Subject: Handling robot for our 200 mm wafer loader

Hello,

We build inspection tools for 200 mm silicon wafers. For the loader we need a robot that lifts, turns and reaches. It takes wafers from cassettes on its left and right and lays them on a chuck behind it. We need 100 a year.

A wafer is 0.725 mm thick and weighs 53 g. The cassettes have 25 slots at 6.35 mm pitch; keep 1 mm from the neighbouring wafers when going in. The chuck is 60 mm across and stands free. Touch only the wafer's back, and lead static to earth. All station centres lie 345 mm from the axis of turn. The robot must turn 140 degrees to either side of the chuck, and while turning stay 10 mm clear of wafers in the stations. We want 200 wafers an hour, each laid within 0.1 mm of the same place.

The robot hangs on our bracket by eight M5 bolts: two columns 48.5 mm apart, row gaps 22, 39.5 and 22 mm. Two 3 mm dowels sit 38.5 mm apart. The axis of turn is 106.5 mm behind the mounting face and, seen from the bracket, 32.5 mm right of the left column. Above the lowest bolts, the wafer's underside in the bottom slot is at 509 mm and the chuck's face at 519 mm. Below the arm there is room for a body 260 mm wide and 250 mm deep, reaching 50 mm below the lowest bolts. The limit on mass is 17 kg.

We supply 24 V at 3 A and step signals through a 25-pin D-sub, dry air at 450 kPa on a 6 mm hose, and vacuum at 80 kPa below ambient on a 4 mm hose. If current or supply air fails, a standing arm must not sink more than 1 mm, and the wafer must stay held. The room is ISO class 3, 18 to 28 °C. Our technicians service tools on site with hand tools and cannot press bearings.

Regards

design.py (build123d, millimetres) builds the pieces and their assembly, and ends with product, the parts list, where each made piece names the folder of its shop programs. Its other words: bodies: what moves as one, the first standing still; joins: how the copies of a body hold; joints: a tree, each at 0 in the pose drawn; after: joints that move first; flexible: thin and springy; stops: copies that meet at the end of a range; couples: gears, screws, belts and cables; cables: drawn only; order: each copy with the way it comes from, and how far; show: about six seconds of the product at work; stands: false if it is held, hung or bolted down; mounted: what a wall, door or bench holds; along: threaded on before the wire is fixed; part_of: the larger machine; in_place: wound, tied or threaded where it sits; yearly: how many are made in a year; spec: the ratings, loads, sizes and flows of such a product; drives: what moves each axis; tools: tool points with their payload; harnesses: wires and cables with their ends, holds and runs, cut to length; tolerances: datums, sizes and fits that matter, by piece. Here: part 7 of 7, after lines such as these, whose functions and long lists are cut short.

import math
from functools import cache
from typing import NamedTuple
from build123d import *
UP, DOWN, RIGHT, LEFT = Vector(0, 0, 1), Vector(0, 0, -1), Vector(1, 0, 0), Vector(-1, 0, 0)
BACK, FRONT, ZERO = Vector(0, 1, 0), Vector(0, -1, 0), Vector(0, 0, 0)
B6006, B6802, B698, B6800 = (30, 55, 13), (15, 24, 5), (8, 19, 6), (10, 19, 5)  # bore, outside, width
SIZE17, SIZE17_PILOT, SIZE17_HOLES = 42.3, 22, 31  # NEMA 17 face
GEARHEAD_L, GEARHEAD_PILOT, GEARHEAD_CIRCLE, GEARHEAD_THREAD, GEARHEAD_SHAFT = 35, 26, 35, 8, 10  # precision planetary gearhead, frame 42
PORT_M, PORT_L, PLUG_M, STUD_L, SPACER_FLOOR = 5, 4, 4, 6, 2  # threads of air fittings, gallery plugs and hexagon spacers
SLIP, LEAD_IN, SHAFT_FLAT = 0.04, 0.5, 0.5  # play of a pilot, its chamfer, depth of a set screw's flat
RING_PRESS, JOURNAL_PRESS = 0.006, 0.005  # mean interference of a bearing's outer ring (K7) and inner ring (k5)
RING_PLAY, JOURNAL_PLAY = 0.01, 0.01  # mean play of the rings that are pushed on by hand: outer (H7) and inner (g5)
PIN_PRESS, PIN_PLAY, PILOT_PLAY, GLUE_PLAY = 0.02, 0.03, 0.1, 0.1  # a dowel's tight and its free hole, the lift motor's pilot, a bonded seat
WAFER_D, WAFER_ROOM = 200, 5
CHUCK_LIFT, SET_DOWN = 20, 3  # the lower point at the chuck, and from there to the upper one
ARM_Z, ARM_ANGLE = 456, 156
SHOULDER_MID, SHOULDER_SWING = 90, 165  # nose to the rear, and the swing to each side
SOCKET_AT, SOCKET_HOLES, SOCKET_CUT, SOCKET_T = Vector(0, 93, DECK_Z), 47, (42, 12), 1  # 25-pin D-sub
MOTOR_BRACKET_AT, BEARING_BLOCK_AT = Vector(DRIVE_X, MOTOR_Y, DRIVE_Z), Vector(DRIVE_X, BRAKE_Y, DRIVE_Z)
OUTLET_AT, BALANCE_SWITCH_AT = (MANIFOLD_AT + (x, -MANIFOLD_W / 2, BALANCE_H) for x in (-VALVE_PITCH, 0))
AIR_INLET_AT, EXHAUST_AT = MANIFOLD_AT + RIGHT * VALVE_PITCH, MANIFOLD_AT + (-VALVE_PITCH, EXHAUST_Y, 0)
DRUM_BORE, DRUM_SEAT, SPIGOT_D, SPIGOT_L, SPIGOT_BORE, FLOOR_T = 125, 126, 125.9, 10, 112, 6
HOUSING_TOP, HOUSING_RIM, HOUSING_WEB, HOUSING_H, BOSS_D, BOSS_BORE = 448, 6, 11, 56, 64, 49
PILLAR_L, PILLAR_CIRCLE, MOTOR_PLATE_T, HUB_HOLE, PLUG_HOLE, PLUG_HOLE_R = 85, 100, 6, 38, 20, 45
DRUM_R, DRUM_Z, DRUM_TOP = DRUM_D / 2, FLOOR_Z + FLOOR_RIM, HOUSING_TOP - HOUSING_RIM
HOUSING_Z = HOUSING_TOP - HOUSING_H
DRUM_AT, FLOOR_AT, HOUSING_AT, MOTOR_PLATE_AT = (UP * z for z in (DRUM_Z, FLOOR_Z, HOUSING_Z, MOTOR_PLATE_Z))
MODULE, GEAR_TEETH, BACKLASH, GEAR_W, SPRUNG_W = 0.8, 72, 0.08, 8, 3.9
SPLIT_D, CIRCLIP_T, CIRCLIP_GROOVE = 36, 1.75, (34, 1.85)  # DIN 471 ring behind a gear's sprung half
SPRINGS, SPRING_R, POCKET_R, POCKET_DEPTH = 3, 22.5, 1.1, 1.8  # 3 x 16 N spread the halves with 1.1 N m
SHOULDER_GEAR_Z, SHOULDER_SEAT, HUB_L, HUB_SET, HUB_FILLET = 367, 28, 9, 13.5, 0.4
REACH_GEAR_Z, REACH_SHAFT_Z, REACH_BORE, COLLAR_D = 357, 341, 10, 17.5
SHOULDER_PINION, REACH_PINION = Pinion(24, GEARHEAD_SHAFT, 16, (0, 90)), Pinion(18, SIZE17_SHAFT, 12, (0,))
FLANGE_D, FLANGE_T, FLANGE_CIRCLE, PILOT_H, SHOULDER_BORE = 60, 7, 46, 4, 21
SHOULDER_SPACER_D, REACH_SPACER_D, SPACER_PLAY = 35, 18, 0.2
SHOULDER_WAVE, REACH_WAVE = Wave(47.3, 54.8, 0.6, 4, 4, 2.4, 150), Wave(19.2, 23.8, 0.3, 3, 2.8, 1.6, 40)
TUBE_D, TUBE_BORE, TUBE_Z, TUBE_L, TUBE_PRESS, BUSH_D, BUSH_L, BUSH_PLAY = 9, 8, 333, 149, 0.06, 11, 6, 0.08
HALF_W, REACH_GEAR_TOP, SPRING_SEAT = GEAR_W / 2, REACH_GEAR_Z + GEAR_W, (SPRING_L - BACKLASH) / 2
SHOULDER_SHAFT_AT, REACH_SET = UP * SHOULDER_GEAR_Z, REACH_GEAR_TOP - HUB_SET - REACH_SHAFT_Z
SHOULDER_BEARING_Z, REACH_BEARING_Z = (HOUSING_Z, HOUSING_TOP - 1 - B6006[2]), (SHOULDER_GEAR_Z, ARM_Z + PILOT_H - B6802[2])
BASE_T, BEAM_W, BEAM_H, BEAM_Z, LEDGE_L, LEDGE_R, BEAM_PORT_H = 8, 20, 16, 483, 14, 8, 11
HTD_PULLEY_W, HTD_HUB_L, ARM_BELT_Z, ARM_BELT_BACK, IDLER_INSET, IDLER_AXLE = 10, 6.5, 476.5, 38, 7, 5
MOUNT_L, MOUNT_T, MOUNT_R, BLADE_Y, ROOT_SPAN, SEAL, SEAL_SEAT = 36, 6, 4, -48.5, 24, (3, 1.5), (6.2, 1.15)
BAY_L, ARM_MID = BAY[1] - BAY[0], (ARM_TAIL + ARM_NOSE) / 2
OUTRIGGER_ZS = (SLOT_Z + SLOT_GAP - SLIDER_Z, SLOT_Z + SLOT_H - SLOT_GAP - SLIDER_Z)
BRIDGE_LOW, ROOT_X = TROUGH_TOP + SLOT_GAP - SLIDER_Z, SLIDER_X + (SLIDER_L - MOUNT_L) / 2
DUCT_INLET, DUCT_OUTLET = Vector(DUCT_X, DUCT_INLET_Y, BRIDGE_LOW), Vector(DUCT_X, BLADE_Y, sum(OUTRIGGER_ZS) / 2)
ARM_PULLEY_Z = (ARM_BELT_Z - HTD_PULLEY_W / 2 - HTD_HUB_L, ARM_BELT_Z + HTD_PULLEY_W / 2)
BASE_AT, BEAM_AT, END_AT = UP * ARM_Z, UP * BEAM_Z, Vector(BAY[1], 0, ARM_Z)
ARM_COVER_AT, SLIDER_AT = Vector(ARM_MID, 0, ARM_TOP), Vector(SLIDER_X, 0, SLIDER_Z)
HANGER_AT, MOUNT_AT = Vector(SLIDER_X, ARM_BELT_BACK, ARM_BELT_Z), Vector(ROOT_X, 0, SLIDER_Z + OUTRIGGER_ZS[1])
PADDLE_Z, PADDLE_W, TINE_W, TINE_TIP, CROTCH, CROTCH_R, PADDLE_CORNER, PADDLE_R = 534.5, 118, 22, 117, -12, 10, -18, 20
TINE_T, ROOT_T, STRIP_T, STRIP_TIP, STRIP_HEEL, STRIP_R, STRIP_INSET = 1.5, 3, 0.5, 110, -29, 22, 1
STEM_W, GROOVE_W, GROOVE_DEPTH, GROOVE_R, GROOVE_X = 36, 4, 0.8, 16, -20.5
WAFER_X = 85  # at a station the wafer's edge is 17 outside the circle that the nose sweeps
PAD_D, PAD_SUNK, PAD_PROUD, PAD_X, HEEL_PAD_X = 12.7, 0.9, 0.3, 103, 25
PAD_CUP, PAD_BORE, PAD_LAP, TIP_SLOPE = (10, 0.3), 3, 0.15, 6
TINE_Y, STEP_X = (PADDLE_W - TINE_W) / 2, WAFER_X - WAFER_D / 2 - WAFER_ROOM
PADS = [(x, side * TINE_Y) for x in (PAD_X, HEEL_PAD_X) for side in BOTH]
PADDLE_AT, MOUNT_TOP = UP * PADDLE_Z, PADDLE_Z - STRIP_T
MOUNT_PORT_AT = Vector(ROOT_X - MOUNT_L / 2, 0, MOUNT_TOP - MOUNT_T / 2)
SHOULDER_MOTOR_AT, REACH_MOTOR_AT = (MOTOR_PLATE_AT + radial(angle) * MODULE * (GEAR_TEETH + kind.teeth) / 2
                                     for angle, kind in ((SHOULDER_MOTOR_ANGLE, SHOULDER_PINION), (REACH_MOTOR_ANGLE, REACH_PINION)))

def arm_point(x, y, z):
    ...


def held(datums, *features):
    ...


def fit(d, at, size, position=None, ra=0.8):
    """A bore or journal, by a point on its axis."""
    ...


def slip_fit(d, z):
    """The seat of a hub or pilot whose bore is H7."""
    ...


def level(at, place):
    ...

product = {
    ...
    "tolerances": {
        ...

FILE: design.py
        "Drive housing": held([(DRUM_R - 1, 0, HOUSING_H - HOUSING_RIM), (0, SPIGOT_D / 2, HOUSING_H - HOUSING_RIM - 1)],
                              fit(SPIGOT_D, UP * (HOUSING_H - HOUSING_RIM - 1), "js8", ra=1.6),
                              fit(B6006[1] + RING_PLAY, UP * B6006[2] / 2, "JS6", 0.03), fit(B6006[1] - RING_PRESS, UP * (HOUSING_H - B6006[2] / 2), "JS7", 0.03),
                              *[level((BOSS_BORE / 2 + 1, 0, z), 0.1) for z in (B6006[2] + SHOULDER_WAVE.work, SHOULDER_BEARING_Z[1] - HOUSING_Z)]),
        **{name: held([RIGHT * (d / 2 - 0.7)], level((d / 2 - 0.7, 0, high - low - bearing[2]), 0.05)) for name, d, bearing, (low, high) in (
            ("Shoulder spacer", SHOULDER_SPACER_D, B6006, SHOULDER_BEARING_Z), ("Reach spacer", REACH_SPACER_D, B6802, REACH_BEARING_Z))},
        "Motor plate": held([FRONT * HUB_HOLE * 0.7, (SPIGOT_D / 2, 0, 1)], fit(SPIGOT_D, UP, "js8", ra=1.6),
                            *[fit(d, at - MOTOR_PLATE_AT + UP, "H7", 0.03) for d, at in ((GEARHEAD_PILOT, SHOULDER_MOTOR_AT), (SIZE17_PILOT, REACH_MOTOR_AT))]),
        "Shoulder shaft": held([(0, FLANGE_CIRCLE / 2, ARM_Z - SHOULDER_GEAR_Z)],
                               *[fit(B6006[0] - JOURNAL_PLAY, UP * z - SHOULDER_SHAFT_AT, "js5", 0.02, 0.4) for z in (HOUSING_Z + B6006[2] / 2, DRUM_TOP)],
                               fit(B6802[1] + RING_PLAY, UP, "JS6", ra=0.4), fit(B6802[1] - RING_PRESS, UP * (ARM_Z - SHOULDER_GEAR_Z), "JS6", ra=0.4),
                               *[level((SHOULDER_BORE / 2 + 0.7, 0, z), 0.1) for z in (B6802[2] + REACH_WAVE.work, REACH_BEARING_Z[1] - SHOULDER_GEAR_Z)],
                               slip_fit(SHOULDER_SEAT, HALF_W), slip_fit(B6006[0], ARM_Z + 1 - SHOULDER_GEAR_Z)),
        "Reach shaft": held([(COLLAR_D / 2 - 0.5, 0, ARM_Z + PILOT_H - REACH_SHAFT_Z)],
                            *[fit(B6802[0] - JOURNAL_PLAY, UP * (z - REACH_SHAFT_Z), "js5", ra=0.4) for z in (SHOULDER_GEAR_Z + 1, ARM_Z)],
                            *[slip_fit(B6802[0], z - REACH_SHAFT_Z) for z in (REACH_GEAR_Z, ARM_BELT_Z)],
                            fit(BUSH_D - PIN_PRESS, UP * (ARM_PULLEY_Z[1] - 1 - REACH_SHAFT_Z), "JS8", ra=1.6)),
        **{name: held([LEFT * (kind.hub / 2 - 1)], fit(kind.shaft, UP, "H7"))
           for name, kind in (("Shoulder pinion", SHOULDER_PINION), ("Reach pinion", REACH_PINION))},
        **{name: held([BACK * SPRING_R], fit(shaft, UP * HALF_W, "H7", ra=1.6), fit(SPLIT_D - SLIP, UP * (GEAR_W - 1), "js8", ra=1.6))
           for name, shaft in (("Shoulder gear", SHOULDER_SEAT), ("Reach gear", B6802[0]))},
        "Sprung gear": held([BACK * SPRING_R + UP * SPRUNG_W], fit(SPLIT_D, UP * SPRUNG_W / 2, "H8", ra=1.6)),
        "Arm base": held([RIGHT * ARM_MID], fit(B6006[0], UP * BASE_T / 2, "H7", ra=1.6), level((ARM_MID, 0, BASE_T), 0.03)),
        "End block": held([(-1, 0, BASE_T)], level((-1, 0, BEAM_Z - ARM_Z), 0.02)),
        "Rail beam": held([RIGHT * ARM_MID], level((ARM_MID, 0, BEAM_H), 0.03)),
        "Slider": held([ZERO], level((0, BLADE_Y, OUTRIGGER_ZS[1]), 0.05)),
        "Paddle mount": held([BACK * (BLADE_Y - MOUNT_T / 2)], level((0, BLADE_Y, MOUNT_TOP - MOUNT_AT.Z), 0.05)),
        "Paddle": held([(ROOT_X, GROOVE_W, 0)], level((WAFER_X, TINE_Y, TINE_T), 0.05),
                       *[level((x, y + GROOVE_W, TINE_T - PAD_SUNK), 0.05) for x, y in PADS]),
        "Vacuum pad": held([RIGHT * PAD_BORE], level(((PAD_D + PAD_CUP[0]) / 4, 0, PAD_SUNK + PAD_PROUD), 0.05)),
    },
    "show": [
        {"move": {"lift": 150, "shoulder": 180 - ARM_ANGLE}, "seconds": 1.2},  # to a slot of the left cassette
        {"move": {"reach": 260}, "seconds": 0.9},
        {"move": {"lift": 153}, "seconds": 0.2},
        {"move": {"reach": 0}, "seconds": 0.9},
        {"move": {"lift": CHUCK_LIFT + SET_DOWN, "shoulder": SHOULDER_MID - ARM_ANGLE}, "seconds": 1.2},  # to the chuck
        {"move": {"reach": 260}, "seconds": 0.9},
        {"move": {"lift": CHUCK_LIFT}, "seconds": 0.2},
        {"move": {"reach": 0}, "seconds": 0.9},
        {"move": {"lift": 0, "shoulder": 0}, "seconds": 0.7},
    ],
    "spec": {
        "grams": 14000,
        "size": [348, 240, 537.5],
        "wafer": WAFER_D, "volts": 24, "watts": 60, "range_c": [18, 28], "bar": 4.5,
        "mates": [["Paddle-1", "end effector 200"], ["Motor bracket-1", "NEMA 23 mount", MOTOR_BRACKET_AT, BACK],
                  ["Motor plate-1", "NEMA 17 mount", REACH_MOTOR_AT, DOWN], ["Bottom deck-1", "D-sub 25", SOCKET_AT, DOWN]],
        "flows": [{"of": "air", "bar": 4.5, "in": AIR_INLET_AT + DOWN * 14, "out": OUTLET_AT + FRONT * 14},  # the counterbalance's air
                  {"of": "air", "bar": 0.8, "in": BEAM_AT + UP, "out": arm_point(0, -3, BEAM_Z + BEAM_PORT_H), "bore": 2},
                  *[{"of": "air", "bar": 0.8, "in": arm_point(x, y, PADDLE_Z + TINE_T - PAD_SUNK / 2),
                     "out": arm_point(*MOUNT_PORT_AT + RIGHT * 5)} for x, y in PADS],
                  {"of": "air", "bar": 0.8, "in": arm_point(*SLIDER_AT + DUCT_OUTLET + BACK * 5), "out": arm_point(*SLIDER_AT + DUCT_INLET + UP * PORT_L)}],
        "loads": [{"in": "Air manifold-1", "bar": 6},
                  {"on": "Paddle-1", "newtons": 1, "way": DOWN, "at": arm_point(PAD_X, TINE_Y, PADDLE_Z + TINE_T)}],
    },
}
